**Kick-off: six-axis arm for machine tending**

Integrators who build automatic cells for subcontract machine shops want an arm that loads two small machining centres from one spot. Today an operator stands between them all shift. We plan 1,200 arms a year. It is a middle-priced product: integrators compare purchase prices, but a stopped cell soon costs the shop more than the difference.

**What it must do**
- Carry 20 kg at the tool flange, hand included, with the centre of gravity up to 100 mm ahead of the flange and 50 mm off its axis. Integrators will add up to 12 kg of their own equipment at the elbow.
- Reach 1,811 mm from its upright axis to the wrist centre.
- Turn through at least 300 degrees about that axis, and through 90 degrees in 1 s at full reach and load.
- Return to a taught point within 0.1 mm.
- Come with a first hand that swaps a finished part for a blank in one visit, through a door 400 mm wide. The work is round steel, 12 to 16 mm in diameter and up to 100 mm long. It must not drop if air or power fails.
- Keep the hand's hoses out of reach of door and chuck, with a clear passage of 40 mm through the wrist.

**What is fixed**
- The floor plate has four M16 threads on a 300 mm square.
- The controller is a separate cabinet and a separate project. Supply is 200 V three-phase, 1 kW on average, and air at 6 bar.
- Shop hoists lift 300 kg, so the arm may weigh 280 kg with its hand.
- Coolant and chips reach all of it: IP54.
- ISO 10218-1 applies, including limits on the main axes that hold when the control fails.
- A fitter must be able to change a worn wrist cable in the cell, with the wrist left on.

Processes and suppliers are open.

# The design

**What 20 kg at full stretch asks of each joint**

I number the axes J1 (upright) to J6 (flange). An offset of 150 mm, a lower arm of 790 mm and a forearm 835 mm long and 250 mm above the elbow axis give 150 + 790 + √(250² + 835²) = 1,811 mm.

J2 carries the most. I assume 22 kg for forearm and wrist, 43 kg for the elbow with its drives and 30 kg for the lower arm. Stretched out level, the load gives 196 N × 1.87 m = 367 N m, the forearm 310, the elbow 360, the integrator's 12 kg 100 and the lower arm 120. That makes about 1,260 N m. A 12 N m motor on a 121:1 cycloidal reducer is rated at 1,225 N m and peaks at 3,060. To stand still there the motor gives 1,260 / 121 = 10.4 of its 12 N m, so it can hold all day. The reducer's rating is for its life while turning, and 3 per cent over it at full stretch costs little of that. The next reducer would add mass and cost for a pose that loading rarely needs, but before I settle on this one its life over the loading cycle must be worked out.

At J3 the load takes 196 N × 1.08 m = 212 N m and the forearm about 140. The offset of the elbow adds 27 and the integrator's equipment 7, by the masses above. That makes 386 N m against a rating of 412, and 6 per cent is too thin to rest on assumed masses.

J1 lifts nothing. It has to swing an estimated 220 kg m². Its peak of 2,300 N m gives 10.5 rad/s², and with a top speed of 195 degrees/s a quarter turn takes about 0.8 s.

**Where the motors go**

A gantry would need a runway over both machines, and the customer has one floor plate. So it is a jointed arm. I could drive J3 from the shoulder through a parallel link, which takes a motor off the elbow. But a link locks when its rods fall in line with the arm, and I want J3 to swing 270 degrees so that the arm can fold back between the machines. The J3 motor therefore rides on the elbow, on its own axis.

The wrist has the same question. A J5 motor set on its axis outside the wrist would stand 128 mm beyond a side arm that already reaches 145 mm from the centre. With the hand's 136 mm swing that makes 409 mm, and the door is 400. So both wrist motors, 60 mm square, lie in the forearm and drive through one side arm. The centre stays free for hoses. Over its sight glass the side arm reaches 151 mm, so wrist and hand need 287 mm.

**Gears round an open centre**

J4, J5 and J6 each have a crown wheel driven by a spur pinion. A bevel pair needs both gears set along their axes, so I use only one, from J6's cross shaft to the flange. A spur pinion may shift endways without harm, so there a shim at the crown alone sets the mesh. The J5 and J6 pinion shafts pass 12 mm above and 26 mm below the J5 axis, side by side in the arm.

The ratios are 41.7, 88.4 and 31.3:1. J4 needs √(39² + 23²) = 45 N m, counting the one-sided forearm's weight at 60 mm off the axis, against 55 rated. J5 needs 40 N m for the load plus 11 for J6's reaction, against 92. J6 needs 10 against 33. Crossed roller bearings carry all three outputs. J4's sees about 250 N m, or 2 × 250 / 0.1275 = 3.9 kN on a bearing rated at 41.5 kN.

All the gears that we cut are case-hardened 16MnCr5. Each crown is lapped with its pinion, and the two must then stay together as a spare part.

**Castings, sheet and covers**

At 1,200 a year, sand casting suits the big housings: patterns are cheap and cores give hollow sections. It asks for 1.2 degrees of draft or more and about 4 mm of stock on machined faces. Base, turret and lower arm are iron. Mass in the first two loads neither J2 nor J3, and the lower arm is the longest casting, where aluminium would lose stiffness. From the elbow outward every kilogram loads J2, so those castings are A356, heat-treated to T6 but for the forearm's cover. Brackets are laser-cut and bent. The two motor covers are moulded in 3 mm ABS, with their screw holes drilled in a jig so that the moulds need no slides for them. Reducers, motors, bearings, shaft seals, grippers and valves are bought.

**Stops that work without the control**

J1 to J3 each run against a 20 mm pin of tempered 42CrMo4 under a rubber sleeve. On J1 the drive's peak gives 2,300 / 0.14 = 16.4 kN. At 22.5 mm above the socket that bends the pin with 470 MPa. A 16 mm pin would see 920, about its yield point. One pin and one narrow dog still leave 340 degrees of travel. A crash at full speed will bend a pin, and it is then renewed. On J1 that is ½ × 220 × 3.4² = 1,270 J, which could fold the pin and let the arm past. All three stops need crushable buffers with pins to match, sized and tested at full speed and load with the drive still pushing; J1 can spare 40 of its 340 degrees for them.

**Cables and hoses**

The harness enters at the base and rises through a 62 mm pipe on the J1 axis, since J1's reducer and centre gear are hollow. It passes J2 and J3 in sleeved loops. The cable to the wrist motors is harder, because J4 turns 400 degrees round the tool hoses. I lay it in the groove of an acetal guide that stands still. Beyond the guide it winds on a steel liner, clear of the turning hose tube. Once the valve tray and the hand's hoses are out of the way, three screws free the guide. Guide, liner and cable then draw out backward, and the wrist stays on.

**One visit to the chuck**

Two grippers side by side would need a sidestep inside the machine. Back to back, they swap places with half a turn of J6, and the work points straight ahead into the chuck. Vees in the fingers centre 12 to 16 mm bar within the 8 mm stroke of each jaw. If air fails, springs keep 155 N. Through the vees that holds about 28 N lengthwise at a friction of 0.15, against 2 N of weight.

Four short hoses loop out beside the grippers, where a door or chuck could catch them. Each is 140 mm long and needs at least 43 to leave the stem, which leaves 97 for the 71 to its port. So it can stand out √(48.5² − 35.5²) = 33 mm past the gripper's 36, and with its own radius it reaches 71 mm from the axis. A guard of 1.5 mm steel sheet, laser-cut and bent, closes the hoses in at 76 mm, in front and at the sides. Its back is open toward the wrist. There, by the same sum, a slack hose can hang 8 mm behind the rim, but within 60 mm of the axis, where the wrist itself reaches 61. The sides are open behind the grippers too, where the hoses reach 62 mm and the grippers 80. Two M4 screws hold it on the stem's end. It swings 97 mm, inside the fingers' 136. Folded back, it would meet the wrist housing at about 123 degrees of J5, so with this hand the controller must stop J5 at 115 of its 140 degrees.

**Building and servicing it**

The arm is built upward from the base. The J4 gearbox is set on the bench, and its output stack has four screws of its own, so the forearm can come off without upsetting the mesh. The wrist is built and shimmed whole, with its motors, and goes on with seven M6 screws. The harness follows, then the covers, grease and oil. Sight glasses show the oil in the elbow and in the wrist.

**Against the brief**

- Payload: J4 to J6 meet it by estimate, and J2's motor can hold it at full stretch. J3 isn't shown to: forearm, wrist and elbow must be weighed, and lightened or given a larger J3 reducer if they come out heavier. When J2 turns there, its reducer is about 3 per cent over its rating, with the 12 kg on the elbow. That stays open, and if the life falls short J2 takes the next size.
- Reach: met, 1,811 mm. Turn: met, 340 degrees, of which the buffers may take 40. Quarter turn: met by estimate, 0.8 s.
- Repeatability: missed when the weight balances about J4 or J5, else to be tested, and the point I trust least. Tooth play of 0.04 mm at J5 becomes 0.04 × 206 / 45 = 0.18 mm at the load's centre. It stays hidden only while weight holds the teeth on one flank. J5's spur gears add another 0.12 there. J4's crown gives 0.04 × 200 / 57.75 = 0.14 with the hand bent square, and the 0.16 mm of play at J1's pinion gives 0.16 × 2,010 / (92 × 36.75) = 0.095 at full reach. So the whole trains of J1, J4 and J5, not the crowns alone, must be set closer or sprung until less than 0.1 mm is left in all. What J6 and the bought reducers add, and whether such close teeth run freely, is to be tested.
- Door: met, 287 mm. Passage: met, 47 mm at the tube's edge bush. Hoses out of reach: met at the hand, where the guard stands at 76 mm and the hoses reach 71; to be tested in the crook of the wrist, where they lie open.
- Work sizes: met, the vees close on 16 mm bar after 4.4 mm of their stroke and on 12 mm after 6.8, of 8. Grip without air or power: met at rest, 28 N against 2, and the valves grip when their current fails; an emergency stop in mid-swing is to be tested.
- Floor plate, supply voltage and air: met. Mean power: to be tested.
- Mass: met by estimate, 253.1 kg with the hand.
- IP54: to be tested. Gaskets, O-rings and shaft seals close the joints, and a grommet and a seal close the cable ways.
- ISO 10218-1: missed at the stops, which are not yet fit for full speed. The brakes are there; the assessment is still to be done.
- Cable change: met, though the valve tray has to come off first.
- Price: not costed.

Two more weak spots remain. The dowel holes need positions within 0.03 to 0.035 mm, near the best a reamer holds, so they must be inspected. And some counterbore rims and the valve hood's ends need dressing by hand.

The model below has neither the stops' crushable buffers and new pins nor the closer gears yet. I hold back its release for both.

design.py (build123d, millimetres) builds the pieces and their assembly, and ends with product, the parts list, where each made piece names the folder of its shop programs. Its other words: bodies: what moves as one, the first standing still; joins: how the copies of a body hold; joints: a tree, each at 0 in the pose drawn; flexible: thin and springy; couples: gears, screws, belts and cables; order: each copy with the way it comes from, and how far; show: about six seconds of the product at work; stands: false if it is held, hung or bolted down; mounted: what a wall, door or bench holds; carries: the load of its use; yearly: how many are made in a year; spec: the ratings, loads, sizes and flows of such a product; drives: what moves each axis; tools: tool points with their payload; harnesses: wires and cables with their ends, holds and runs, cut to length; tolerances: datums, sizes and fits that matter, by piece. Part 1 of 5:

FILE: design.py
"""Six-axis machine tending arm: 20 kg payload, 1,811 mm reach, hollow wrist, with motor covers and a double gripper."""
import math
from functools import cache
from typing import NamedTuple

from build123d import *


# ---- Skeleton. In each link's frame x is crosswise (the lower arm's side), y forward and z up.
J2_Y, J2_Z = 150, 525
ARM_L = 790
J4_Z = 250
WRIST_Y = 835
FLANGE_Y = 100
J1, J2, J3, J4, J5, J6 = 134, 22, 7, 6, -75, -20

BASE = Rot(0, 0, -J1)
ARM = Pos(0, J2_Y, J2_Z) * Rot(-J2, 0, 0)
ELBOW = ARM * Pos(0, 0, ARM_L) * Rot(J3, 0, 0)
FORE = ELBOW * Pos(0, 0, J4_Z) * Rot(0, J4, 0)
TILT = FORE * Pos(0, WRIST_Y, 0) * Rot(J5, 0, 0)
HAND = TILT * Pos(0, FLANGE_Y, 0) * Rot(-90, 0, J6)
MIDDLE, J2_AXIS, J3_AXIS, J4_AXIS, J5_AXIS = (0, 0), (J2_Y, J2_Z), (0, ARM_L), (0, J4_Z), (WRIST_Y, 0)

# ---- Shop standards
STOCK = 4  # on cast faces that are machined
DRAFT = 1.2
CAST_EDGE = 1.5  # radius of the cast edges that a hand meets
LEAD = 0.5  # lead-in chamfer
SLIP, WIDE_SLIP = 0.04, 0.1  # off the diameter of a spigot, and of a reducer's or a wide cover's
SEAT_FIT, BEARING_FIT, PRESS = 0.01, 0.01, 0.03  # off a journal; on one for a taper roller bearing's cone; on a pin that is pressed into a casting
DOWEL_SLIP, DOWEL_ZONE = 0.03, 0.035  # how far the piece that comes off is reamed over its dowels, and the position zone of the holes in both pieces
MESH_SLIP, MESH_ZONE = 0.02, 0.03  # the same, where the dowels set a gear mesh
NIP = 0.2  # gap under a bearing's cap, so that its screws clamp the ring
SHIM, TAPER_SHIM = 0.5, 1  # setting shims are picked at assembly, in steps of 0.01
SHIM_RANGE = {SHIM: (0.3, 0.7), TAPER_SHIM: (0.4, 1.6)}  # a taper roller bearing is 0 to 0.2 over its width (ISO 492): a pinion's pair takes 1 to 0.6, the cross shaft's 1 to 1.4
CORD = 2  # of the O-rings
GASKET_SHEET, GASKET_T = 1.2, 1  # free, and squeezed by a sixth
BRACKET_T = 5
PITCH = {3: 0.5, 4: 0.7, 5: 0.8, 6: 1, 8: 1.25, 10: 1.5, 12: 1.75, 14: 2, 16: 2}
CLEAR = {3: 3.4, 4: 4.5, 5: 5.5, 6: 6.6, 8: 9, 10: 11, 12: 13.5, 14: 15.5, 16: 18}
HEAD = {3: (5.5, 2.5), 4: (7, 3), 5: (8.5, 4), 6: (10, 5), 8: (13, 6), 10: (16, 8), 12: (18, 10), 14: (21, 12), 16: (24, 14)}  # ISO 4762: head, key
DRILL_POINT, TWIST_POINT = 140, 118
WAYS = {"+X": (1, 0, 0), "-X": (-1, 0, 0), "+Y": (0, 1, 0), "-Y": (0, -1, 0), "+Z": (0, 0, 1), "-Z": (0, 0, -1)}
UP = (Align.CENTER, Align.CENTER, Align.MIN)
DOWN = (Align.CENTER, Align.CENTER, Align.MAX)


# ---- Features. A face is named by the way it looks and its level; a spot on it by the two other coordinates.
class Flat(NamedTuple):
    """A milled face: all within the corners is cleared, up to height above it."""
    way: str
    level: float
    corners: list
    height: float = 8


class Seat(NamedTuple):
    """A stepped bore: (diameter, depth from the face) for each step; fits are the diameters held to H7. The last few, if bare, only give room and have no lead-in."""
    way: str
    level: float
    spot: tuple
    steps: list
    fits: tuple = ()
    bare: int = 0


class Groove(NamedTuple):
    """A ring groove in a face, between two diameters."""
    way: str
    level: float
    inner: float
    outer: float
    depth: float


class Holes(NamedTuple):
    """Like holes. kind: drill, tap, ream (all through), flat (-bottomed), blind tap, blind ream or bottom ream (down to a twist drill's point).
    sink: a counterbore's diameter and depth, or a countersink's diameter."""
    way: str
    level: float
    spots: list
    d: float
    depth: float
    kind: str = "drill"
    sink: tuple = ()
    frame: Location = None  # of a drill jig, where the face is slanted or lies deep


class Round(NamedTuple):
    """A turned piece along z from start: (diameter, z where it ends) outside and inside; a bore of 0 is solid."""
    start: float
    outside: list
    inside: list = []
    lead: float = LEAD

    @property
    def lines(self):
        """Its outer and inner contour, each from start to end."""
        return contour(self.start, self.outside, self.lead), contour(self.start, self.inside or [(0, self.outside[-1][1])], self.lead, True)


class Gear(NamedTuple):
    module: float
    teeth: int
    start: float
    end: float
    pressure: float = 25
    backlash: float = 0.02
    shift: float = 0

    @property
    def pitch_r(self):
        return self.module * self.teeth / 2

    @property
    def tip_d(self):
        return self.module * (self.teeth + 2 + 2 * self.shift)

    @property
    def root_d(self):
        return self.tip_d - 4.5 * self.module

    def half_gap(self, radius):
        """Half the angle of an involute tooth gap at that radius."""
        involute, angle = lambda a: math.tan(a) - a, math.radians(self.pressure)
        base = self.pitch_r * math.cos(angle)
        return (math.pi / 2 + self.backlash / self.module - 2 * self.shift * math.tan(angle)) / self.teeth - involute(angle) + involute(math.acos(min(1, base / radius)))


class FaceGear(NamedTuple):
    """A crown of teeth between two diameters, their tips on z = 0. Its pinion lies along x, offset toward -y, before both are turned by first."""
    pinion: Gear
    teeth: int
    offset: float
    inner: float
    outer: float
    first: float

    @property
    def ratio(self):
        return self.teeth / self.pinion.teeth

    @property
    def depth(self):
        """How far the pinion's teeth reach in."""
        return 1.8 * self.pinion.module

    @property
    def lift(self):
        """Of the pinion's axis over the tips."""
        return self.pinion.tip_d / 2 - self.depth


class Taper(NamedTuple):
    """A taper roller bearing along z from its cone's back."""
    bore: float
    d: float
    width: float
    cup: float
    cone: float


def on(way, level, spot=MIDDLE):
    """The plane at that spot of a face, its z looking out."""
    origin = list(spot)
    origin.insert("XYZ".index(way[1]), level)
    return Plane(origin, x_dir=(0, 1, 0) if way[1] == "X" else (1, 0, 0), z_dir=WAYS[way])


def at(way, level, spot=MIDDLE, turn=0):
    return on(way, level, spot).location * Rot(0, 0, turn)


def mouths(holes, lift=0):
    return [(holes.frame or Pos()) * at(holes.way, holes.level, spot) * Pos(0, 0, lift) for spot in holes.spots]


def heads(holes):
    """Where the screws of these holes bear."""
    return mouths(holes, -holes.sink[1] if len(holes.sink) == 2 else 0)


def polar(d, angles, centre=MIDDLE):
    return [(centre[0] + d / 2 * math.cos(math.radians(a)), centre[1] + d / 2 * math.sin(math.radians(a))) for a in angles]


def circle(d, count, first=0, centre=MIDDLE):
    return polar(d, [first + 360 * k / count for k in range(count)], centre)


def grid(us, vs):
    return [(u, v) for u in us for v in vs]


def oblong(u0, u1, v0, v1, r=0):
    return [(u0, v0, r), (u1, v0, r), (u1, v1, r), (u0, v1, r)]


def across(axis, level):
    return on({"X": "+X", "Y": "-Y", "Z": "+Z"}[axis], level)


def outline(axis, level, corners):
    """A sketch across the axis through corners (u, v) or (u, v, radius)."""
    if sum(a[0] * b[1] - a[1] * b[0] for a, b in zip(corners, [*corners[1:], corners[0]])) < 0:
        corners = corners[::-1]
    with BuildSketch(across(axis, level)) as sketch:
        Polygon(*[c[:2] for c in corners], align=None)
        for corner in corners:
            if len(corner) == 3 and corner[2]:
                fillet(sketch.vertices().sort_by_distance((*corner[:2], 0))[0], corner[2])
    return sketch.sketch


def prism(axis, start, end, corners, draft=0, mode=Mode.ADD):
    """Extrudes an outline from start to end; with draft it narrows on the way."""
    face, way = outline(axis, start, corners).face(), Vector(WAYS[("+" if end > start else "-") + axis])
    return extrude(face if face.normal_at().dot(way) > 0 else -face, abs(end - start), taper=draft, mode=mode)


def spun(way, spot, corners, mode=Mode.ADD):
    """Revolves corners (radius, level) about the axis through that spot."""
    with BuildPart() as body:
        revolve(outline("Y", 0, corners), Axis.Z)
    add(at(way, 0, spot) * body.part, mode=mode)


def rod(axis, start, end, d, spot=MIDDLE, mode=Mode.ADD):
    with Locations(at("+" + axis, min(start, end), spot)):
        Cylinder(d / 2, abs(end - start), align=UP, mode=mode)


def contour(start, steps, lead, inside=False):
    """(radius, z) along stepped diameters, with a lead-in at each edge that stands out."""
    points, side = [], -1 if inside else 1
    for k, (d, end) in enumerate(steps):
        for z, way, other in ((start, 1, k - 1), (end, -1, k + 1)):
            rise = side * (d - steps[other][0]) / 2 if 0 <= other < len(steps) else math.inf
            edge = min(lead, rise / 2) if d and rise > 0.2 else 0
            points += [(d / 2 - side * edge, z), (d / 2, z + way * edge)][::way] if edge else [(d / 2, z)]
        start = end
    return points


def turned(lines):
    revolve(outline("Y", 0, lines[0] + lines[1][::-1]), Axis.Z)


def pilot(holes):
    """Diameter and full depth of the drill that goes first."""
    if "tap" in holes.kind:
        return round(holes.d - PITCH[holes.d], 2), holes.depth + 2 * PITCH[holes.d] * ("blind" in holes.kind)
    return (round(holes.d - 0.2, 1), holes.depth + ("blind" in holes.kind)) if "ream" in holes.kind else (holes.d, holes.depth)


def hole_section(holes):
    r, (d, deep) = holes.d / 2, pilot(holes)
    points = [(r, 0)]
    if holes.sink:
        wide = holes.sink[0] / 2
        points = [(wide, 0), (wide, -holes.sink[1]), (r, -holes.sink[1])] if holes.sink[1:] else [(wide, 0), (r, r - wide)]
    if "blind" in holes.kind:
        return [(0, 0), *points, (r, -holes.depth), (d / 2, -holes.depth), (d / 2, -deep), (0, -deep - d / 2 / math.tan(math.radians(DRILL_POINT / 2)))]
    if holes.kind == "bottom ream":
        return [(0, 0), *points, (r, -deep), (d / 2, -deep), (0, -deep - d / 2 / math.tan(math.radians(TWIST_POINT / 2)))]
    return [(0, 0), *points, (r, -holes.depth), (0, -holes.depth)]


def machine(*cuts):
    """Cuts faces, grooves, seats and holes from the part that is being built."""
    drills = []
    for cut in cuts:
        if isinstance(cut, Flat):
            prism(cut.way[1], cut.level, cut.level + cut.height * sum(WAYS[cut.way]), cut.corners, mode=Mode.SUBTRACT)
            continue
        if isinstance(cut, Groove):
            face = cut.level * sum(WAYS[cut.way])
            spun(cut.way, MIDDLE, oblong(cut.inner / 2, cut.outer / 2, face - cut.depth, face), Mode.SUBTRACT)
            continue
        if isinstance(cut, Seat):
            count = len(cut.steps) - cut.bare
            wall = contour(0, cut.steps[:count], LEAD, True)[:-2] + contour(0, cut.steps, 0, True)[2 * count - 1:]
            section = [(0, 0), *[(r, -z) for r, z in wall], (0, -cut.steps[-1][1])]
            places = [at(cut.way, cut.level, cut.spot)]
        else:
            section, places = hole_section(cut), mouths(cut)
        with BuildPart() as tool:
            revolve(outline("Y", 0, section), Axis.Z)
        if isinstance(cut, Seat):
            add(places[0] * tool.part, mode=Mode.SUBTRACT, clean=False)
        else:
            drills += [place * tool.part for place in places]
    if drills:
        add(drills, mode=Mode.SUBTRACT)


def clearance(tapped, thick, gap=0, sink=()):
    """The holes, in a piece that lies on them, for the screws of tapped holes."""
    return Holes(tapped.way, tapped.level + (thick + gap) * sum(WAYS[tapped.way]), tapped.spots, CLEAR[tapped.d], thick, "drill", sink, tapped.frame)


def dowel_holes(pins, thick, gap=0, slip=DOWEL_SLIP):
    """The holes, in a piece that lies on them, for the dowels of reamed holes."""
    return Holes(pins.way, pins.level + (thick + gap) * sum(WAYS[pins.way]), pins.spots, pins.d + slip, thick, "ream")


def folded(axis, start, end, line, thick):
    """Sheet that follows the line, lying to its left, bent at a radius of one thickness."""
    ways = [(Vector(b) - Vector(a)).normalized() for a, b in zip(line, line[1:])]
    near, far = [], []
    for point, a, b in zip(line, [ways[0], *ways], [*ways, ways[-1]]):
        turn, out = a.cross(b).Z, Vector(point) + Vector(-a.Y - b.Y, a.X + b.X) * (thick / (1 + a.dot(b)))
        radii = (0, 0) if abs(turn) < 1e-6 else (2 * thick, thick) if turn > 0 else (thick, 2 * thick)
        near.append((*point, radii[0]))
        far.append((out.X, out.Y, radii[1]))
    prism(axis, start, end, near + far[::-1])


def level_edges(part, axis, level):
    k = "XYZ".index(axis)
    return [e for e in part.edges() if all(abs(tuple(e @ t)[k] - level) < 1e-3 for t in (0, 0.4, 1))]


def slab(axis, start, end, corners):
    """A drafted prism whose far edge is rounded."""
    with BuildPart() as body:
        prism(axis, start, end, corners, DRAFT)
        fillet(level_edges(body, axis, end), CAST_EDGE)
    add(body.part)


def hub_seat(d):
    """A thousandth over the bore: the hub is pressed on cold, over its key, and bears 80 MPa at most."""
    return d + round(d / 1000, 2)


def o_ring_step(spigot):
    """The recess at a seat's mouth for the cord, squeezed by a fifth."""
    return spigot + 2.7 * CORD, 0.8 * CORD


def o_ring_groove(way, level, bore):
    return Groove(way, level, bore, *o_ring_step(bore))


# ---- Hard stops of J1 to J3: a pin of tempered steel, pressed into a socket, under a rubber sleeve. It holds the drive's peak, and is renewed after a crash at speed
STOP_D, STOP_SOCKET, STOP_H = 20, 28, 36  # the socket
ARM_PIN_L, J2_STOP_H, J3_STOP_H = 80, 31, 28  # the lower arm's two pins, and how far they stand out
STOP_SLEEVE, J2_BUFFER, J3_SLEEVE = (26, STOP_H), (44, 35), (26, J3_STOP_H)


# ---- Servo motors and cycloidal reducers
class Motor(NamedTuple):
    square: float
    length: float
    flange: float
    brake: float
    encoder: float
    pilot: float
    bolt_circle: float
    bolt: int
    shaft: float
    shaft_l: float
    key: tuple  # width, from, to
    end_bolt: int


MOTOR_8 = Motor(130, 205, 12, 42, 34, 110, 145, 8, 19, 45, (6, 22, 42), 6)
MOTOR_12 = MOTOR_8._replace(length=255)
MOTOR_2 = Motor(90, 142, 8, 30, 26, 40, 100, 6, 9, 20, (3, 6, 18), 3)
MOTOR_1 = Motor(60, 128, 5, 28, 22, 40, 70, 5, 9, 20, (3, 6, 18), 3)
PILOT_L = 3.5


class Reducer(NamedTuple):
    """Along z from the case's mounting face toward the output."""
    d: float
    flange: float
    spigot: float
    spigot_l: float
    carrier: float
    back: float
    face: float


J1_REDUCER = Reducer(250, 64, 199, 6, 176, 11, 73)
J2_REDUCER = Reducer(221, 18, 182, 30, 160, -30, 24)
J3_REDUCER = Reducer(160, 29, 118, 10, 104, -10, 34)

# ---- Base
FOOT, FOOT_H, BASE_H = 343, 22, 235
BASE_R, BASE_TOP_R, BASE_WALL, BASE_ROOF = 164, 150, 10, 203
BOX_HALF, BOX_H, PANEL_Y, PANEL_T, PANEL_STOCK = 114, 214, -182, 5, 3
WINDOW = oblong(-86, 86, 42, 182, 12)
J1_FACE = 303
CARRIER_Z = J1_FACE - J1_REDUCER.face
PIPE_FOOT_D, PIPE_FOOT_H, PIPE_D, PIPE_BORE = 90, 8, 70, 62
PIPE_GROOVE = o_ring_groove("+Z", CARRIER_Z - PIPE_FOOT_H, 76)
ANCHORS = Holes("-Z", 0, grid((-150, 150), (-150, 150)), CLEAR[16], FOOT_H)
ANCHOR_FACES = Holes("+Z", FOOT_H + 1, ANCHORS.spots, 34, 3, "flat")
CARRIER_TAPS = Holes("+Z", CARRIER_Z, circle(126, 6), 14, CARRIER_Z - BASE_ROOF, "tap")
PANEL_TAPS = Holes("-Y", PANEL_Y, grid((-97, 97), (32, 112, 192)), 5, 10, "blind tap")
J1_STOP = Holes("+Z", BASE_H, [(0, 140)], STOP_D, STOP_SOCKET, "blind ream")
EARTH_TAP, EARTH_LUG = Holes("-Y", -136, [(75, 94)], 5, 11, "blind tap", frame=Pos()), oblong(64, 104, 83, 105, 8)  # ground bare and kept free of paint
BASE_PINS = Holes("+Z", FOOT_H, grid((-156, 156), (-112, 112)), 8, FOOT_H + STOCK, "ream")
PANEL_FACE = Flat("-Y", PANEL_Y, oblong(-120, 120, -STOCK, BOX_H + 5), 10)
# J1's grease goes in at the base, rises through carrier, reducer and centre gear, and leaves by the turret's deck
J1_INLET, J1_RISER = Holes("-X", -148, [(0, 216)], 8, 12, "blind tap"), Holes("+Z", CARRIER_Z, [(-79, 0)], 8, 19, "flat")
J1_GREASE_WAY = J1_INLET._replace(d=pilot(J1_INLET)[0], depth=68, kind="drill")
BASE_CUTS = [
    Flat("-Z", 0, oblong(-220, 220, -270, 220, 40), STOCK),
    Flat("+Z", BASE_H, oblong(-150, 150, -150, 200, 40), STOCK),
    Seat("+Z", BASE_H, MIDDLE, [o_ring_step(J1_REDUCER.carrier), (J1_REDUCER.carrier, BASE_H - CARRIER_Z)], (J1_REDUCER.carrier,)),
    Seat("+Z", CARRIER_Z, MIDDLE, [(PIPE_FOOT_D, PIPE_FOOT_H), (PIPE_D, CARRIER_Z - BASE_ROOF + 1)], (PIPE_FOOT_D,)), PIPE_GROOVE,
    ANCHORS, ANCHOR_FACES, CARRIER_TAPS, J1_STOP, EARTH_TAP,
    Flat("+Z", 206, oblong(-175, J1_INLET.level, -40, 40, 10), 30), J1_INLET, J1_GREASE_WAY, J1_RISER,
    BASE_PINS, PANEL_FACE, PANEL_TAPS]


@cache
def base_body():
    with BuildPart() as box:
        prism("Z", -STOCK, BOX_H, oblong(-BOX_HALF, BOX_HALF, PANEL_Y - 20, -60, 10), DRAFT)
        fillet(level_edges(box, "Z", BOX_H), 5)
        prism("Y", PANEL_Y - 30, PANEL_Y - PANEL_STOCK, PANEL_FACE.corners, mode=Mode.SUBTRACT)
        chamfer([e for e in level_edges(box, "Y", PANEL_Y - PANEL_STOCK) if e.center().Z > 0], PANEL_STOCK + 1)  # what the cutter leaves of it breaks the face's edge
    with BuildPart() as body:
        spun("+Z", MIDDLE, [(0, -STOCK), (BASE_R + 6, -STOCK), (BASE_R + 6, FOOT_H), (BASE_R - 1.5, FOOT_H, 7), (BASE_TOP_R, BASE_H - 3, 7), (106, BASE_H - 3), (104, BASE_H + STOCK), (0, BASE_H + STOCK)])
        add(box.part)
        slab("Z", -STOCK, FOOT_H, oblong(-FOOT / 2, FOOT / 2, -FOOT / 2, FOOT / 2, 16))
        spun("+Z", J1_STOP.spots[0], [(0, 0), (26, 0), (20, BASE_H + STOCK), (0, BASE_H + STOCK)])
    return body.part


@cache
def base_room():
    with BuildPart() as room:
        spun("+Z", MIDDLE, [(0, -STOCK), (BASE_R - BASE_WALL, -STOCK), (BASE_TOP_R - BASE_WALL + 2, BASE_ROOF, 20), (0, BASE_ROOF)])
        prism("Y", PANEL_Y - 12, -100, WINDOW)
        rod("Z", BASE_ROOF - 1, BASE_H + STOCK, PIPE_D - 2 * STOCK)
        prism("Y", EARTH_TAP.level, EARTH_TAP.level + 20, EARTH_LUG, mode=Mode.SUBTRACT)
    return room.part


def make_base():
    with BuildPart() as base:
        add(base_body())
        add(base_room(), mode=Mode.SUBTRACT)
        machine(*BASE_CUTS)
    return base.part


# ---- Turret
DECK_Z, DECK_R, BARREL_R = 372, 138, 113
GEAR_ROOF = 342
CENTRE_GEAR, J1_PINION = Gear(2, 92, 321, 339, 20, 0.08), Gear(2, 28, 20, 45.5, 20, 0.08)
J1_MOTOR_AT, J1_MOTOR_Z = (-CENTRE_GEAR.pitch_r - J1_PINION.pitch_r, 0), 366
J2_MOTOR_X, J2_FACE = 35, 92
PAD_Z, EAR_Z, DOG_Y, EYE_Z, STAY_X, REST_X = 369, 338, -136, 642, -48, -187
PYLON = [(30, J1_FACE + 20), (160, J1_FACE + 20, 30), (250, 478), (J2_Y, 560), (44, 520)]
J2_LUG, J2_LUG_Z = oblong(64, 92, -58, 50, 8), 463  # meets the J2 buffer backward, as the pylon does forward
DECK_BORE = 76
SHELF, SHELF_Z = oblong(-190, -60, -69, 69, 16), 345  # carries the J1 motor
TURRET_BOLTS = Holes("+Z", DECK_Z, polar(233, [94, 114, 134, *range(230, 371, 20)]), CLEAR[10], DECK_Z - J1_FACE, sink=(18, 30))
J1_MOTOR_TAPS = Holes("+Z", J1_MOTOR_Z, circle(MOTOR_8.bolt_circle, 4, 45, J1_MOTOR_AT), 8, 15, "blind tap")
J2_MOTOR_TAPS = Holes("-X", J2_MOTOR_X, circle(MOTOR_12.bolt_circle, 4, 45, J2_AXIS), 8, 15, "blind tap")
J2_CASE_TAPS = Holes("+X", J2_FACE, circle(203, 16, 11.25, J2_AXIS), 8, 18, "blind tap")
DECK_CLIP_TAPS = Holes("+Z", DECK_Z, grid((-10, 10), (-60,)), 5, 10, "blind tap")
STAY_TAPS = Holes("+Z", DECK_Z, grid((STAY_X,), (-56, -44)), 5, 10, "blind tap")
REST_TAPS = Holes("-X", REST_X, grid((-8, 8), (355,)), 5, 10, "blind tap")
CABLE_HOOD_TAPS = Holes("+Z", DECK_Z, grid((-12, 30), (-96,)), 5, 10, "blind tap")
EAR_TAPS = Holes("+Z", EAR_Z, grid((151,), (-70, -20)), 5, EAR_Z - J1_FACE, "tap", frame=Pos())
PAD_TAPS = Holes("+Z", PAD_Z, grid((0, 46), (-155,)), 8, 31, "tap", frame=Pos())
DOG_TAPS = Holes("-Y", DOG_Y, grid((-22, 22), (318,)), 12, 21, "blind tap")
EYE_TAPS = [Holes("+Z", PAD_Z, [(-40, -150)], 10, 22, "blind tap", (26, 2)), Holes("+Z", EYE_Z + STOCK, [(60, J2_Y + 42)], 10, 25, "blind tap", (40, STOCK))]
TURRET_PLUGS = [Holes("+Z", DECK_Z, [(45, -68)], 8, DECK_Z - GEAR_ROOF, "tap", (16, 2)), Holes("-X", J2_MOTOR_X, polar(160, (0, 180, 270), J2_AXIS), 8, 26, "tap")]
TAB_TAPS = Holes("-X", J2_MOTOR_X, grid((J2_Y - 10, J2_Y + 10), (622,)), 5, 10, "blind tap")
BARREL_TAP = Holes("+Z", J2_Z + BARREL_R, [(66, J2_Y)], 8, 10, "blind tap")  # this and the next are for the user's equipment
SKIRT_TAP = Holes("-X", -146, [(0, 322)], 8, 10, "blind tap", frame=Rot(0, 0, 23))
TURRET_CUTS = [
    Flat("-Z", J1_FACE, oblong(-240, 210, -185, 185, 40), STOCK),
    Seat("-Z", J1_FACE, MIDDLE, [o_ring_step(J1_REDUCER.spigot), (J1_REDUCER.spigot, 7), (194, GEAR_ROOF - J1_FACE), (100, 63), (DECK_BORE, 70)], (J1_REDUCER.spigot, 100)),
    Flat("+X", J2_FACE, oblong(0, 300, 385, 675, 40), 10),
    Seat("+X", J2_FACE, J2_AXIS, [o_ring_step(J2_REDUCER.spigot), (J2_REDUCER.spigot, 32), (60, 64)], (J2_REDUCER.spigot,)), J2_CASE_TAPS,
    Flat("-X", J2_MOTOR_X, oblong(0, 300, 432, 690, 40), 10),
    Seat("-X", J2_MOTOR_X, J2_AXIS, [o_ring_step(MOTOR_12.pilot), (MOTOR_12.pilot, 5)], (MOTOR_12.pilot,)), J2_MOTOR_TAPS, TAB_TAPS,
    Flat("-X", REST_X, oblong(-24, 24, 330, 386, 10), STOCK), REST_TAPS,
    Flat("+Z", J1_MOTOR_Z, oblong(-210, -53, -72, 72, 10), DECK_Z - J1_MOTOR_Z),
    Seat("+Z", J1_MOTOR_Z, J1_MOTOR_AT, [o_ring_step(MOTOR_8.pilot), (MOTOR_8.pilot, 5), (66, 52), (24, 57)], (MOTOR_8.pilot,)), J1_MOTOR_TAPS,
    Holes("-Z", J1_FACE, TURRET_BOLTS.spots, TURRET_BOLTS.d, 40), Holes("+Z", DECK_Z, TURRET_BOLTS.spots, *TURRET_BOLTS.sink, "flat"),
    DECK_CLIP_TAPS, STAY_TAPS, CABLE_HOOD_TAPS, EAR_TAPS, PAD_TAPS, *EYE_TAPS, *TURRET_PLUGS, BARREL_TAP, SKIRT_TAP,
    Flat("-Y", DOG_Y, oblong(-80, 80, 285, 334, 10), 8), DOG_TAPS]


@cache
def turret_body():
    foot = J1_FACE - STOCK
    with BuildPart() as shoulder:
        prism("X", 20, 110, PYLON)
        rod("X", 20, 110, 2 * BARREL_R, J2_AXIS)
        prism("Y", 0, 300, [(J2_MOTOR_X - 10, foot), (J2_FACE + 10, foot), (J2_FACE + 3, EYE_Z), (J2_MOTOR_X - 3, EYE_Z)], mode=Mode.INTERSECT)
        fillet([edge for face in shoulder.faces().sort_by(SortBy.AREA)[-2:] for edge in face.edges()], CAST_EDGE)
        spun("+Z", EYE_TAPS[1].spots[0], [(0, 600), (24, 600), (16, EYE_Z + STOCK), (0, EYE_Z + STOCK)])
    with BuildPart() as pad:
        prism("Z", foot, PAD_Z, oblong(-64, 64, -170, -70, 12), DRAFT)
        fillet(level_edges(pad, "Z", PAD_Z), 4)
    with BuildPart() as body:
        spun("+Z", MIDDLE, [(0, foot), (DECK_R + 2, foot), (DECK_R - 2, DECK_Z, 26), (0, DECK_Z)])
        prism("Z", foot, DECK_Z, SHELF, DRAFT)
        slab("Z", foot, EAR_Z, oblong(90, 163, -82, -8, 10))
        prism("Z", DECK_Z - 1, J2_LUG_Z, J2_LUG, DRAFT)
        fillet(level_edges(body, "Z", J2_LUG_Z), 2)
        add(pad.part)
        add(shoulder.part)
    return body.part


@cache
def turret_room():
    foot, lip = J1_FACE - STOCK, SHELF_Z + CAST_EDGE + 1
    with BuildPart() as under_motor:
        prism("Z", foot, lip, oblong(-195, -100, -74, 74))
        prism("Z", lip, SHELF_Z, SHELF, 45, Mode.SUBTRACT)
        spun("+Z", MIDDLE, [(0, foot), (DECK_R + 3, foot), (DECK_R + 3, lip), (0, lip)], Mode.SUBTRACT)
        spun("+Z", J1_MOTOR_AT, [(0, foot), (38, foot), (46, SHELF_Z), (0, SHELF_Z)], Mode.SUBTRACT)
        with Locations(mouths(SKIRT_TAP)):
            Box(18, 50, 12, align=DOWN, mode=Mode.SUBTRACT)
    with BuildPart() as room:
        spun("+Z", MIDDLE, [(0, foot), (94, foot), (93, GEAR_ROOF - STOCK, 5), (46, GEAR_ROOF - STOCK), (45, 361), (33, 361), (33, DECK_Z), (0, DECK_Z)])
        spun("+X", J2_AXIS, [(0, 20), (26, 20), (26, 64), (86, 64, 5), (87, 106), (0, 106)])
        prism("X", -70, 70, [(-175, foot), (DOG_Y - STOCK - 1, foot), (DOG_Y - STOCK - 1, 336, 3), (-175, 342)])
        add(under_motor.part)
    return room.part


def make_turret():
    with BuildPart() as turret:
        add(turret_body())
        add(turret_room(), mode=Mode.SUBTRACT)
        machine(*TURRET_CUTS)
    return turret.part


# ---- Lower arm
ARM_IN, ARM_PARTING, ARM_OUT, ARM_WALL = 114, 126, 196, 7
HUB_R, HEAD_R, POCKET_X = 113, 82, 142
HUB_TAPER, HEAD_TAPER, ARM_WAIST = 10, 6, (230, 670)
J3_FACE = 72
J2_OUT, J3_OUT = J2_FACE + J2_REDUCER.face, J3_FACE + J3_REDUCER.face
CORE_HOLES, CORE_HOLE_D, CORE_HOLE_BLEND = grid((0,), (268, 435, 602)), 36, 3
J2_ARM_BOLTS = Holes("+X", POCKET_X, polar(120, [group + 18 * k for group in (54, 174, 294) for k in range(5)]), CLEAR[10], POCKET_X - J2_OUT)
J3_ARM_BOLTS = Holes("+X", ARM_OUT, circle(72, 6, 0, J3_AXIS), CLEAR[12], ARM_OUT - J3_OUT, sink=(20, 62))
J2_STOP = Holes("-X", ARM_IN - 7, [(0, 194)], STOP_D, ARM_PIN_L - J2_STOP_H + STOCK, "bottom ream", (48, STOCK))
J3_STOP = Holes("-X", 98, [(43, 698)], STOP_D, ARM_PIN_L - J3_STOP_H + STOCK, "bottom ream", (48, STOCK))
STOP_COLUMN, COLUMN_BLEND = 44, 8  # the J2 pin's socket runs from wall to wall, so that both take its 15.8 kN in their own plane
JACK_TAP = Holes("+X", POCKET_X - 2, [MIDDLE], 8, POCKET_X - J2_OUT - 4, "tap")  # a screw in place of its plug pushes the arm off the reducer
HUB_HOLES = Holes("-X", J3_OUT, circle(44, 3, 30) + circle(20, 3, 30, J3_AXIS), CLEAR[6], 56)  # they drain the hubs' reliefs, and the casting is clamped through them
HUB_NOTCH, HUB_NOTCH_X = oblong(-135, -96, -42, 2, 10), 150
CHANNEL_TAPS = Holes("+X", ARM_OUT, grid((-36, 36), (225, 615)), 5, ARM_WALL + 1, "tap")
ARM_CLIP_TAPS = Holes("+X", ARM_OUT, grid((26,), (151, 679)), 5, ARM_WALL + 1, "tap")
CLAMP_COVER_SPOTS = grid((-34,), (-8, 8))
CLAMP_COVER_TAPS = Holes("+X", ARM_OUT, [(y, z + v) for _, z in ARM_CLIP_TAPS.spots for y, v in CLAMP_COVER_SPOTS], 5, ARM_WALL + 1, "tap")
ARM_CUTS = [
    Flat("-X", J2_OUT - 5, oblong(-160, 160, -160, 160, 40), STOCK), Seat("-X", J2_OUT - 5, MIDDLE, [(J2_REDUCER.carrier, 5)], (J2_REDUCER.carrier,)),
    J2_STOP, Seat("+X", ARM_OUT, MIDDLE, [(150, ARM_OUT - POCKET_X)]), J2_ARM_BOLTS,
    Flat("-X", J3_OUT - 4, oblong(-125, 125, ARM_L - 125, ARM_L + 125, 40), STOCK), Seat("-X", J3_OUT - 4, J3_AXIS, [(J3_REDUCER.carrier, 4)], (J3_REDUCER.carrier,)),
    J3_STOP, J3_ARM_BOLTS, CHANNEL_TAPS, ARM_CLIP_TAPS, CLAMP_COVER_TAPS, JACK_TAP, HUB_HOLES]


def arm_side():
    """The arm seen along its axes: two hubs and waisted flanks."""
    (low,), (high,) = polar(2 * HUB_R, [HUB_TAPER]), polar(2 * HEAD_R, [-HEAD_TAPER], J3_AXIS)
    knee, neck = ARM_WAIST
    flank = [low, (low[0] - (knee - low[1]) * math.tan(math.radians(HUB_TAPER)), knee), (high[0] - (high[1] - neck) * math.tan(math.radians(HEAD_TAPER)), neck), high]
    with BuildSketch(across("X", ARM_PARTING)) as side:
        with BuildLine():
            for hand in (1, -1):
                FilletPolyline(*[(hand * y, z) for y, z in flank], radius=500)
            ThreePointArc(low, (0, -HUB_R), (-low[0], low[1]))
            ThreePointArc(high, (0, ARM_L + HEAD_R), (-high[0], high[1]))
        make_face()
    return side.sketch.face()


@cache
def arm_body():
    with BuildPart() as body:
        extrude(arm_side(), ARM_OUT - ARM_PARTING, taper=3)
        fillet(level_edges(body, "X", ARM_OUT), 14)
        spun("+X", MIDDLE, [(0, POCKET_X + STOCK), (69, POCKET_X + STOCK, 5), (71, ARM_OUT), (0, ARM_OUT)], Mode.SUBTRACT)
        prism("Y", -120, 120, [(ARM_OUT + 5, 690), (152, 775, 80), (140, 880), (ARM_OUT + 5, 880)], mode=Mode.SUBTRACT)
        fillet(body.edges(Select.NEW), CAST_EDGE)
        prism("X", ARM_OUT, HUB_NOTCH_X, HUB_NOTCH, 5, Mode.SUBTRACT)
        extrude(-arm_side(), ARM_PARTING - ARM_IN, taper=3)
        fillet(level_edges(body, "X", ARM_IN), 10)
        for spot, r, face in ((MIDDLE, HUB_R - 1, J2_OUT - 5), (J3_AXIS, HEAD_R - 1, J3_OUT - 4), (J2_STOP.spots[0], 24, ARM_IN - 3), (J3_STOP.spots[0], 22, J3_OUT - 4)):
            spun("+X", spot, [(0, face - STOCK), (r - 1, face - STOCK), (r, ARM_PARTING - 1), (0, ARM_PARTING - 1)])
        for spot, r, floor, mouth in ((MIDDLE, 38, J2_OUT + 2, J2_OUT - 10), (MIDDLE, 38, POCKET_X - 2, POCKET_X + 10), (J3_AXIS, 26, J3_OUT + 2, J3_OUT - 10)):  # reliefs
            spun("+X", spot, [(0, floor), (r, floor, 1.5), (r + 1, mouth), (0, mouth)], Mode.SUBTRACT)
    return body.part


@cache
def arm_room():
    inner, outer = ARM_IN + ARM_WALL, ARM_OUT - ARM_WALL
    with BuildPart() as room:
        loft([outline("Z", z, oblong(inner, outer, -half, half, 12)) for z, half in ((88, 88), (230, 65), (690, 60))], ruled=True)
        r, foot, top = STOP_COLUMN / 2, STOP_COLUMN / 2 + COLUMN_BLEND + 2, J3_STOP.level + J3_STOP.depth + 12
        spun("+X", J2_STOP.spots[0], [(0, ARM_IN), (foot, ARM_IN), (foot, inner), (r, inner, COLUMN_BLEND), (r, outer, COLUMN_BLEND), (foot, outer), (foot, ARM_OUT), (0, ARM_OUT)], Mode.SUBTRACT)
        spun("+X", J3_STOP.spots[0], [(0, ARM_IN), (23, ARM_IN), (20, top, 5), (0, top)], Mode.SUBTRACT)
        r, rim = CORE_HOLE_D / 2, CORE_HOLE_D / 2 + CORE_HOLE_BLEND + 1
        for spot in CORE_HOLES:
            spun("+X", spot, [(0, ARM_IN - 1), (rim, ARM_IN - 1), (rim, ARM_IN), (r, ARM_IN, CORE_HOLE_BLEND), (r, inner + 1), (0, inner + 1)])
    return room.part


def make_lower_arm():
    with BuildPart() as arm:
        add(arm_body())
        add(arm_room(), mode=Mode.SUBTRACT)
        machine(*ARM_CUTS)
    return arm.part


# ---- The gear trains of J4, J5 and J6: motor gear, spur wheel, pinion shaft, crown wheel
# Tooth force at the rated torque: J4 1050 N, J5 2260 N, J6 1010 N. Hertz peak at mid-face, rated and at the drive's peak: J4 850 and 1060 MPa, J5 1030 and 1260, J6 990 and 1220
# The crowns' flanks are eased toward both ends, which keeps the load off the inner one. Each crown and bevel pair is lapped after hardening, and stays together
LAPPED_BACKLASH, CROWNING = 0.04, 0.01
J4_PINION, J5_PINION, J6_PINION = [Gear(module, teeth, -face, 0, 25, LAPPED_BACKLASH, shift) for module, teeth, face, shift in ((1.5, 12, 16, 0), (2, 11, 17, 0.15), (1.25, 11, 13, 0.2))]
J4_TEETH, J5_TEETH, J6_TEETH = FaceGear(J4_PINION, 77, 24, 120, 143, -90), FaceGear(J5_PINION, 45, 12, 93, 114, 180), FaceGear(J6_PINION, 67, 26, 99, 114, 180)
J4_MOTOR_GEAR, J4_WHEEL = Gear(0.8, 14, 31, 43), Gear(0.8, 91, 0, 10)
WRIST_MOTOR_GEAR, WRIST_WHEEL = Gear(0.6, 13, 31, 43, shift=0.2), Gear(0.6, 78, 0, 10, shift=-0.2)
LAY_PINION, J5_WHEEL = Gear(0.8, 15, 35, 55, shift=0.2), Gear(0.8, 54, 0, 18, shift=-0.2)
ADAPTER_T, SPUR_ROOM, WHEEL_BORE, WHEEL_KEY, PINION_NOSE = 14, 35, 12, 4, 32
SHAFT_BEARING, CROSS_BEARING = Taper(15, 35, 11.75, 10, 11), Taper(20, 37, 12, 9, 12)  # 30202, 32904
GEAR_BEARING, LAY_BEARING, LAY_NEEDLES = (15, 24, 5), (8, 22, 7), (10, 14, 12)  # 6802, 608, BK1012
RETAINER_T, RETAINER_CIRCLE, CAGE_ROOM = 2.5, 42, 32


class Cartridge(NamedTuple):
    """A pinion shaft on two taper roller bearings, back to back on a steel spacer. Its wheel is pressed up to a shoulder, and a shim under it sets the preload.
    It is built and tried on the bench, and goes into its housing and comes out again whole, with its retainer."""
    pinion: Gear
    spacer: float
    wheel: Gear
    hub: float

    @property
    def reach(self):
        """From the pinion's tip to the wheel's shoulder."""
        return PINION_NOSE + 2 * SHAFT_BEARING.width + self.spacer + TAPER_SHIM

    @property
    def floor(self):
        """From the pinion's tip to the mouth of the bore."""
        return PINION_NOSE + SHAFT_BEARING.width + self.spacer + SHAFT_BEARING.cup - NIP


WRIST_SPACER = 68
J4_SHAFT, J5_SHAFT, J6_SHAFT = Cartridge(J4_PINION, 8, J4_WHEEL, 14), Cartridge(J5_PINION, WRIST_SPACER, J5_WHEEL, 21), Cartridge(J6_PINION, WRIST_SPACER, WRIST_WHEEL, 40)


def pinion_bore(way, tip, spot, shaft):
    """Bearing bore for a pinion shaft whose tip lies at that level."""
    floor, cups = tip + shaft.floor * sum(WAYS[way]), shaft.spacer + 2 * SHAFT_BEARING.cup - NIP
    throat = max(24, math.ceil(shaft.pinion.tip_d + 1))
    return Seat(way, floor, spot, [(SHAFT_BEARING.d, cups), (CAGE_ROOM, cups + 3), (throat, cups + PINION_NOSE)], (SHAFT_BEARING.d,), bare=2)


def motor_seat(way, face, spot):
    return Seat(way, face, spot, [o_ring_step(MOTOR_1.pilot), (MOTOR_1.pilot, 4), (GEAR_BEARING[1], ADAPTER_T + 0.5)], (MOTOR_1.pilot, GEAR_BEARING[1]))


# ---- Elbow housing
J3_MOTOR_X = 45
ELBOW_PARTING = J3_MOTOR_X - STOCK
ELBOW_BACK, ELBOW_FOOT, ELBOW_DECK, ELBOW_SIDE = -99, -94, 112, 62
BOX_REAR, BOX_FRONT, BOX_FLOOR, BOX_LEFT = 114, 204, 100, -88
GEARBOX = [(-38, 336, 10), (ELBOW_PARTING, 338), (100, 278, 10), (100, 222, 10), (ELBOW_SIDE + 2, 150, 30), (ELBOW_SIDE + 2, 96), (ELBOW_PARTING, 95), (BOX_LEFT, 98), (BOX_LEFT, 180, 30), (-100, 222, 10), (-100, 278, 10)]
SEAM = [(-62, 150), (-62, 70), (10, -66), (10, -140)]  # where the motor cover meets the housing
COVER_WALL, COVER_DRAFT = 3, 2
ELBOW_COVER = [(-101, -130, 28), (25, -130, 30), (78, -108, 30), (78, 52, 30), (15, 100, 30), (-101, 100, 28)]
ELBOW_COVER_X = (8, -176)
ELBOW_COVER_TAPS = [Holes(way, 0, [(-10, -80)], 5, 15, "tap", frame=Pos(ELBOW_COVER_X[0], y, 0) * Rot(0, 0, lean))
                    for way, y, lean in (("-Y", ELBOW_COVER[0][0] + COVER_WALL, -COVER_DRAFT), ("+Y", ELBOW_COVER[2][0] - COVER_WALL, COVER_DRAFT))]
ELBOW_ROOF, ROOF_LUG_Y = ELBOW_COVER[-1][1] - COVER_WALL, -8
ELBOW_COVER_TAPS += [Holes("+Z", 0, [(-82, ROOF_LUG_Y)], 5, 12, "tap", frame=Pos(ELBOW_COVER_X[0], 0, ELBOW_ROOF) * Rot(0, -COVER_DRAFT, 0))]
HAUNCH = [(122, 156), (112, 156), (81, ELBOW_DECK + STOCK, 4)]  # carries the gearbox's moment into the side wall
GUSSET = [(87, 106), (104, 62, 3), (128, 98), (120, 106)]  # under it
J4_BEARING = (110, 145, 15)
J4_BEARING_Y = BOX_FRONT - 2 - J4_BEARING[2]
J4_CROWN_Y = 167
J4_PINION_AT, J4_PINION_TIP = (-J4_TEETH.offset, J4_CROWN_Y - J4_TEETH.lift), 196
J4_MOTOR_AT = (J4_PINION_AT[0] - J4_WHEEL.pitch_r - J4_MOTOR_GEAR.pitch_r, J4_PINION_AT[1])
J4_MOTOR_Z = BOX_FLOOR - ADAPTER_T
J4_PINION_BORE = pinion_bore("-Z", J4_PINION_TIP, J4_PINION_AT, J4_SHAFT)
J4_RETAINER_TAPS = Holes("-Z", J4_PINION_BORE.level, circle(RETAINER_CIRCLE, 2, 90, J4_PINION_AT), 3, 8, "blind tap", frame=Pos())
J3_CASE_BOLTS = Holes("-X", J3_MOTOR_X, polar(142, [group + 30 * k for group in (0, 120, 240) for k in range(3)]), CLEAR[10], J3_FACE - J3_MOTOR_X, sink=(17.5, 19))
J3_MOTOR_TAPS = Holes("-X", J3_MOTOR_X, circle(MOTOR_8.bolt_circle, 4, 45), 8, 15, "blind tap")
BOX_COVER_TAPS = Holes("-Y", BOX_REAR, [*grid((-34, 34), (326,)), *grid((-89, 89), (J4_Z,)), *grid((-54, 54), (172,))], 5, 12, "blind tap")
BOX_PINS = Holes("-Y", BOX_REAR, grid((-76, 76), (288,)), 5, 5, "blind ream")
J4_CAP_TAPS = Holes("+Y", BOX_FRONT, circle(157, 8, 22.5, J4_AXIS), 5, 11, "blind tap")
ADAPTER_TAPS = Holes("-Z", BOX_FLOOR, grid((-72, 14), (126, 192)), 6, 15, "blind tap")
ADAPTER_PINS = Holes("-Z", BOX_FLOOR, [(-58, 123), (21, 175)], 5, 5, "blind ream")
ELBOW_CLIP_TAPS = Holes("-Z", BOX_FLOOR, [(44, 148)], 5, 10, "blind tap")
DECK_RIBS = (-26, 40)
TRAY_TAPS = Holes("+Z", ELBOW_DECK, grid((-48, 30), DECK_RIBS), 6, 18, "tap")
POSTS_AT = [(13.5, 20), (20, 5)]
OUTLET_TAPS = Holes("-X", BOX_LEFT, grid((130, 160), (158,)), 6, 11, "blind tap")
J4_GLASS_TAP = Holes("-X", -104, [(172, 262)], 16, 35, "tap", (26, 2))
DECK_SIDE_TAPS = Holes("-X", SEAM[0][0] - 4, grid(DECK_RIBS, (ELBOW_DECK - 6,)), 6, 8, "blind tap")  # for the user's equipment
# The J3 dog is a steel sector on the reducer's face, and meets the pin's sleeve over 18 mm at -82 and 192 degrees
J3_DOG, J3_DOG_ARC = oblong(J3_FACE, J3_FACE + 20, 82, 110), (24.5, 95.5)
J3_DOG_TAPS, J3_DOG_PINS = Holes("+X", J3_FACE, polar(192, (38, 60, 82)), 8, 17, "blind tap"), Holes("+X", J3_FACE, polar(192, (49, 71)), 10, 18, "blind ream")
J4_FILLER = Holes("+X", 100, [(150, 290)], 8, 45, "tap", (16, 21))  # above the sight glass
SUMP_WAY = Holes("-Z", BOX_FLOOR + SPUR_ROOM - STOCK, [(-60, J4_PINION_AT[1])], 8, 14)  # both sumps empty into the spur gears' room
J3_PLUGS = [Holes("+Z", ELBOW_DECK, [(55, 0)], 8, 12, "blind tap"), Holes("-Z", ELBOW_FOOT, [(55, 18)], 8, 14, "blind tap", (16, 2))]  # grease outlet and inlet
J3_GREASE_WAYS = [Holes(plug.way, plug.level, plug.spots, 6.5, depth) for plug, depth in zip(J3_PLUGS, (72, 60))]
ELBOW_CUTS = [
    Flat("+X", J3_FACE, oblong(-125, 104, -125, 150, 40), STOCK),
    Seat("+X", J3_FACE, MIDDLE, [(J3_REDUCER.spigot, 11), (84, 32)], (J3_REDUCER.spigot,)), J4_FILLER, J3_DOG_TAPS, J3_DOG_PINS,
    Flat("-X", J3_MOTOR_X, oblong(-68, 68, -68, 68, 12), STOCK),
    Seat("-X", J3_MOTOR_X, MIDDLE, [o_ring_step(MOTOR_8.pilot), (MOTOR_8.pilot, 5)], (MOTOR_8.pilot,)),
    J3_CASE_BOLTS._replace(level=ELBOW_PARTING, depth=J3_FACE - ELBOW_PARTING, sink=(17.5, 19 + STOCK)), J3_MOTOR_TAPS, OUTLET_TAPS, J4_GLASS_TAP, DECK_SIDE_TAPS,
    Flat("+Y", BOX_FRONT, oblong(-145, 145, 50, 385, 40)),
    Seat("+Y", BOX_FRONT, J4_AXIS, [(J4_BEARING[1], BOX_FRONT - J4_BEARING_Y), (136, 24)], (J4_BEARING[1],)), J4_CAP_TAPS,
    Flat("-Y", BOX_REAR, oblong(-145, 145, 158, 385, 40)), Seat("-Y", BOX_REAR, J4_AXIS, [(148, 66)]), BOX_COVER_TAPS, BOX_PINS,
    Flat("-Z", BOX_FLOOR, [(-110, 106, 10), (30, 106, 10), (30, 130, 10), (90, 130, 10), (90, 230), (-110, 230)], 6),
    Seat("-Z", BOX_FLOOR, J4_PINION_AT, [(78, J4_PINION_BORE.level - BOX_FLOOR)]), Seat("-Z", BOX_FLOOR, J4_MOTOR_AT, [(24, SPUR_ROOM)]), J4_PINION_BORE, J4_RETAINER_TAPS,
    SUMP_WAY, ADAPTER_TAPS, ADAPTER_PINS, ELBOW_CLIP_TAPS,
    Flat("+Z", ELBOW_DECK, oblong(-85, 85, -60, 78, 10), 6), TRAY_TAPS, Holes("+Z", ELBOW_DECK, POSTS_AT, 5, 14, "tap"), *J3_PLUGS, *J3_GREASE_WAYS]

@cache
def elbow_body():
    top = ELBOW_DECK + STOCK
    with BuildPart() as gearbox:
        prism("Y", BOX_REAR - 10, BOX_FRONT + 10, GEARBOX)
        prism("Z", 80, 350, [(-105, BOX_REAR - 3), (ELBOW_PARTING, BOX_REAR - 6), (105, BOX_REAR - 4), (105, BOX_FRONT + 4), (ELBOW_PARTING, BOX_FRONT + 6), (-105, BOX_FRONT + 3)], mode=Mode.INTERSECT)
    with BuildPart() as canopy:
        prism("X", ELBOW_PARTING, SEAM[0][0], [(ELBOW_BACK, -66), (ELBOW_BACK + 14, -66), (ELBOW_BACK + 14, 64, 10), (-33, top - 16, 10), (HAUNCH[0][0], top - 16), *HAUNCH, (-38, top, 14), (ELBOW_BACK, 72, 14)], DRAFT)
        prism("Y", -120, 0, [*SEAM[1:], (-80, -140), (-80, 70)], mode=Mode.SUBTRACT)
    with BuildPart() as body:
        slab("X", ELBOW_PARTING, ELBOW_SIDE, [(ELBOW_BACK - 1, ELBOW_FOOT, 5), (77, ELBOW_FOOT, 5), (101, 54, 40), GUSSET[2], *HAUNCH, (-38, top, 14), (ELBOW_BACK - 1, 72, 14)])
        spun("+X", MIDDLE, [(0, ELBOW_SIDE - 1), (86, ELBOW_SIDE - 1), (83, J3_FACE + STOCK), (0, J3_FACE + STOCK)])
        prism("X", ELBOW_SIDE - 1, J3_FACE + STOCK, [(60, 30), (95, 43, 4), (95, 100, 20), (-8, 110, 4), (-6, 60)], 3)  # carries the J3 dog
        spun("+X", J4_GLASS_TAP.spots[0], [(0, J4_GLASS_TAP.level), (17, J4_GLASS_TAP.level, 2), (18, J4_GLASS_TAP.level + 10), (0, J4_GLASS_TAP.level + 10)])
        for y, z in DECK_SIDE_TAPS.spots:
            prism("X", ELBOW_PARTING, DECK_SIDE_TAPS.level, oblong(y - 11, y + 11, z - 10, z + 11, 9), DRAFT)
        prism("X", ELBOW_PARTING, 32, GUSSET, DRAFT)
        add(canopy.part)
        add(gearbox.part)
        rise = (ELBOW_PARTING - ELBOW_COVER_X[0]) * math.tan(math.radians(COVER_DRAFT))
        back, front = ELBOW_COVER[0][0] + COVER_WALL - rise, ELBOW_COVER[2][0] - COVER_WALL + rise
        for y in (back, front - 16):
            prism("X", ELBOW_PARTING, -12, oblong(y, y + 16, -91, -69, 4), COVER_DRAFT)
        prism("X", ELBOW_PARTING, -83, oblong(ROOF_LUG_Y - 12, ROOF_LUG_Y + 12, ELBOW_ROOF + rise - 18, ELBOW_ROOF + rise, 5), COVER_DRAFT)
        prism("X", ELBOW_PARTING, SEAM[0][0] + 4, oblong(ROOF_LUG_Y - 10, ROOF_LUG_Y + 10, 86, 110, 5), COVER_DRAFT)
    return body.part


@cache
def elbow_room():
    with BuildPart() as room:
        spun("+Y", J4_AXIS, [(0, BOX_REAR - 7), (70, BOX_REAR - 7), (70, 176, 4), (64, 176), (64, J4_BEARING_Y), (46, J4_BEARING_Y), (46, BOX_FRONT + 7), (0, BOX_FRONT + 7)])
        prism("Y", 134, 176, oblong(2, 52, 122, 215, 8))  # oil sumps
        prism("Y", 134, 176, oblong(-72, -48, 142, 236, 8))
        rod("Z", BOX_FLOOR - 8, BOX_FLOOR + SPUR_ROOM - STOCK, 70, J4_PINION_AT)
    return room.part


def make_elbow_housing():
    with BuildPart() as housing:
        add(elbow_body())
        add(elbow_room(), mode=Mode.SUBTRACT)
        machine(*ELBOW_CUTS, *ELBOW_COVER_TAPS)
    return housing.part


# ---- Forearm
FORE_REAR, FORE_NECK, FORE_WIDE, FORE_FLANGE, FORE_FRONT = 217, 244, 350, 580, 598
FORE_HALF, FORE_LEFT, FORE_SIDE, FORE_OUT, FORE_WALL = 68, -64, 130, 145, 6
SPINDLE_D, SPINDLE_BORE, SPINDLE_END = 120, 80, FORE_REAR + 3
SPINDLE_GROOVE = o_ring_groove("-Y", SPINDLE_END, 108)  # outside the bolts
TUBE_D, TOOL_BORE, TUBE_FLANGE_D = 54, 50, 76
WRIST_ROOT = FORE_FRONT + ADAPTER_T
ROOT_PLATE = oblong(32, FORE_OUT, -FORE_HALF + 1, FORE_HALF - 1, 8)
SIDE_WINDOW, HATCH, MOTOR_WAY = oblong(372, 554, -50, 50, 14), oblong(50, 100, 506, 568, 10), oblong(52, 121, -62, 62, 5)
HATCH_PLATE = oblong(34, 116, 490, 584, 8)
HATCH_Z = FORE_HALF + 1
FORE_CIRCLE, FORE_BOLTS = 98, 13
FORE_TAPS = Holes("-Y", SPINDLE_END, circle(FORE_CIRCLE, FORE_BOLTS), 6, 16, "blind tap")
FORE_COVER_TAPS = Holes("+X", FORE_SIDE, [*grid((372, 433, 494, 555), (-58, 58)), (362, 0), *grid((563,), (-22, 22))], 5, 13, "tap")
HATCH_TAPS = [Holes(way, z, grid((44, 106), (498, 576)), 5, FORE_WALL + 1, "tap") for way, z in (("+Z", HATCH_Z), ("-Z", -HATCH_Z))]
ROOT_INNER_TAPS = Holes("+Y", FORE_FRONT, grid((42,), (-54, -30, 30, 54)), 6, 13, "blind tap")
ROOT_OUTER_TAPS = Holes("-Y", WRIST_ROOT, grid((138.5,), (-54, 0, 54)), 6, 15, "blind tap")
ROOT_PINS = Holes("-Y", WRIST_ROOT, [(130, -61), (42, 42)], 5, 6, "blind ream")
FORE_PIN_HOLES = Holes("+Y", FORE_FRONT, ROOT_PINS.spots, ROOT_PINS.d + MESH_SLIP, 7, "blind ream")
FORE_CLIP_TAP = Holes("+X", 86, [(390, -32)], 5, 10, "blind tap")
TUBE_TAPS = Holes("+Y", FORE_FRONT - 4, circle(67, 3, 60), 3, 8, "blind tap")
FORE_CUTS = [
    Flat("+X", FORE_SIDE, oblong(300, FORE_FLANGE, -90, 90, 10), 18), FORE_COVER_TAPS, FORE_CLIP_TAP,
    Flat("+Y", FORE_FRONT, oblong(-110, 190, -112, 112, 40), 6),
    Seat("+Y", FORE_FRONT, MIDDLE, [(TUBE_FLANGE_D, 4), (TUBE_D + 1, 22)], (TUBE_FLANGE_D,)), TUBE_TAPS, ROOT_INNER_TAPS,
    Holes("+Y", FORE_FRONT, ROOT_OUTER_TAPS.spots, CLEAR[6], FORE_FRONT - FORE_FLANGE), FORE_PIN_HOLES,
    Flat("-Y", FORE_REAR, oblong(-112, 112, -112, 112, 40), 6), Seat("-Y", FORE_REAR, MIDDLE, [(SPINDLE_D, 3), (SPINDLE_BORE, 28)], (SPINDLE_D,)), SPINDLE_GROOVE, FORE_TAPS,
    *[cut for taps in HATCH_TAPS for cut in (Flat(taps.way, taps.level, oblong(-10, 160, 445, 630, 40), 3), taps)]]


def fore_section(y, wall=0):
    """An octagon, nearly round at the neck, that widens to the right to take the wrist's motors."""
    t = min(max((y - FORE_NECK) / (FORE_WIDE - FORE_NECK), 0), 1)
    mix = lambda neck, wide: neck + (wide - neck) * t * t * (3 - 2 * t)
    left, right, half = mix(-67, FORE_LEFT) + wall, mix(67 - wall, FORE_SIDE + 3 - 2 * wall), FORE_HALF - wall
    near, far = 39 - 0.6 * wall, mix(39 - 0.6 * wall, 4)
    upper = [(right, half - far, mix(50, 3)), (right - far, half, mix(50, 3)), (left + near, half, mix(50, 16)), (left, half - near, mix(50, 16))]
    return outline("Y", y, [(right + 1.4, 0), *upper, (left - 0.8, 0), *[(x, -z, r) for x, z, r in upper[::-1]]])


def fore_shell(start, end, wall=0):
    loft([fore_section(FORE_NECK + (FORE_WIDE - FORE_NECK) * k / 6, wall) for k in range(7)])
    extrude(fore_section(FORE_WIDE, wall), end - FORE_WIDE, dir=(0, 1, 0))
    if start < FORE_NECK:
        extrude(fore_section(FORE_NECK, wall), FORE_NECK - start, dir=(0, -1, 0))


@cache
def fore_body():
    with BuildPart() as body:
        fore_shell(FORE_REAR - 6, FORE_FRONT + 6)
        for hand in (1, -1):
            prism("Z", 0, hand * (FORE_HALF - 1), oblong(124, FORE_OUT + 1, FORE_FLANGE - STOCK, FORE_FRONT + 8), DRAFT)
            prism("Z", hand * (FORE_HALF - 1), hand * (HATCH_Z + 3), oblong(31, 119, 487, 587, 11), 45)
        prism("X", -80, 160, [(FORE_REAR - 5, 0), (FORE_REAR - 3, -80), (FORE_FRONT + 3, -80), (FORE_FRONT + 5, 0), (FORE_FRONT + 3, 80), (FORE_REAR - 3, 80)], mode=Mode.INTERSECT)
    return body.part


@cache
def fore_room():
    with BuildPart() as room:
        fore_shell(FORE_NECK, FORE_FLANGE, FORE_WALL)
        rod("Y", FORE_REAR - 6, FORE_NECK + 1, SPINDLE_BORE - 2 * STOCK)
        rod("Y", FORE_FLANGE - 1, FORE_FRONT + 6, TUBE_D - 2 * STOCK)
        prism("Y", FORE_FLANGE - 1, FORE_FRONT + 6, MOTOR_WAY)
        prism("X", 110, FORE_SIDE + 6, SIDE_WINDOW)
        prism("Z", -HATCH_Z - 3, HATCH_Z + 3, HATCH)
        prism("X", FORE_CLIP_TAP.level - 16, FORE_CLIP_TAP.level, oblong(383, 397, -FORE_HALF, -24, 5), mode=Mode.SUBTRACT)  # lug for the cable clip
    return room.part


def make_forearm():
    with BuildPart() as forearm:
        add(fore_body())
        add(fore_room(), mode=Mode.SUBTRACT)
        machine(*FORE_CUTS)
    return forearm.part


FORE_COVER = oblong(354, 571, -66, 66, 14)
FORE_COVER_X = FORE_SIDE + GASKET_T
FORE_COVER_HOLES = clearance(FORE_COVER_TAPS, FORE_OUT - FORE_COVER_X, GASKET_T, (10, 10))
FORE_COVER_CUTS = [Flat("-X", FORE_COVER_X, oblong(310, 615, -110, 110, 40), 3), FORE_COVER_HOLES]


@cache
def fore_cover_body():
    with BuildPart() as body:
        prism("X", FORE_COVER_X - 3, FORE_OUT, FORE_COVER, 3)
        fillet(level_edges(body, "X", FORE_OUT), 8)
        prism("X", FORE_COVER_X - 3, FORE_OUT - 5, SIDE_WINDOW, 5, Mode.SUBTRACT)
        fillet(level_edges(body, "X", FORE_OUT - 5), 4)
    return body.part


def make_forearm_cover():
    with BuildPart() as cover:
        add(fore_cover_body())
        machine(*FORE_COVER_CUTS)
    return cover.part


# ---- Wrist housing: the side arm
WRIST_IN, WRIST_PARTING, WRIST_FACE, WRIST_R, CROWN_ROOM = 68, 124, 134, 67, 115
J5_BEARING, J5_BEARING_X, J5_SEAL = (60, 90, 13), 74, (70, 80, 5)
J5_BEARING_END = J5_BEARING_X + J5_BEARING[2]
J5_FLOOR = J5_BEARING_END - NIP
J5_CROWN_X, J6_CROWN_X, WRIST_PINION_TIP = 99.5, 123, 794
WRIST_PINIONS = [(J5_CROWN_X + J5_TEETH.lift, J5_TEETH.offset), (J6_CROWN_X - J6_TEETH.lift, -J6_TEETH.offset)]
LAY_AT = (WRIST_PINIONS[0][0], J5_TEETH.offset + J5_WHEEL.pitch_r + LAY_PINION.pitch_r)
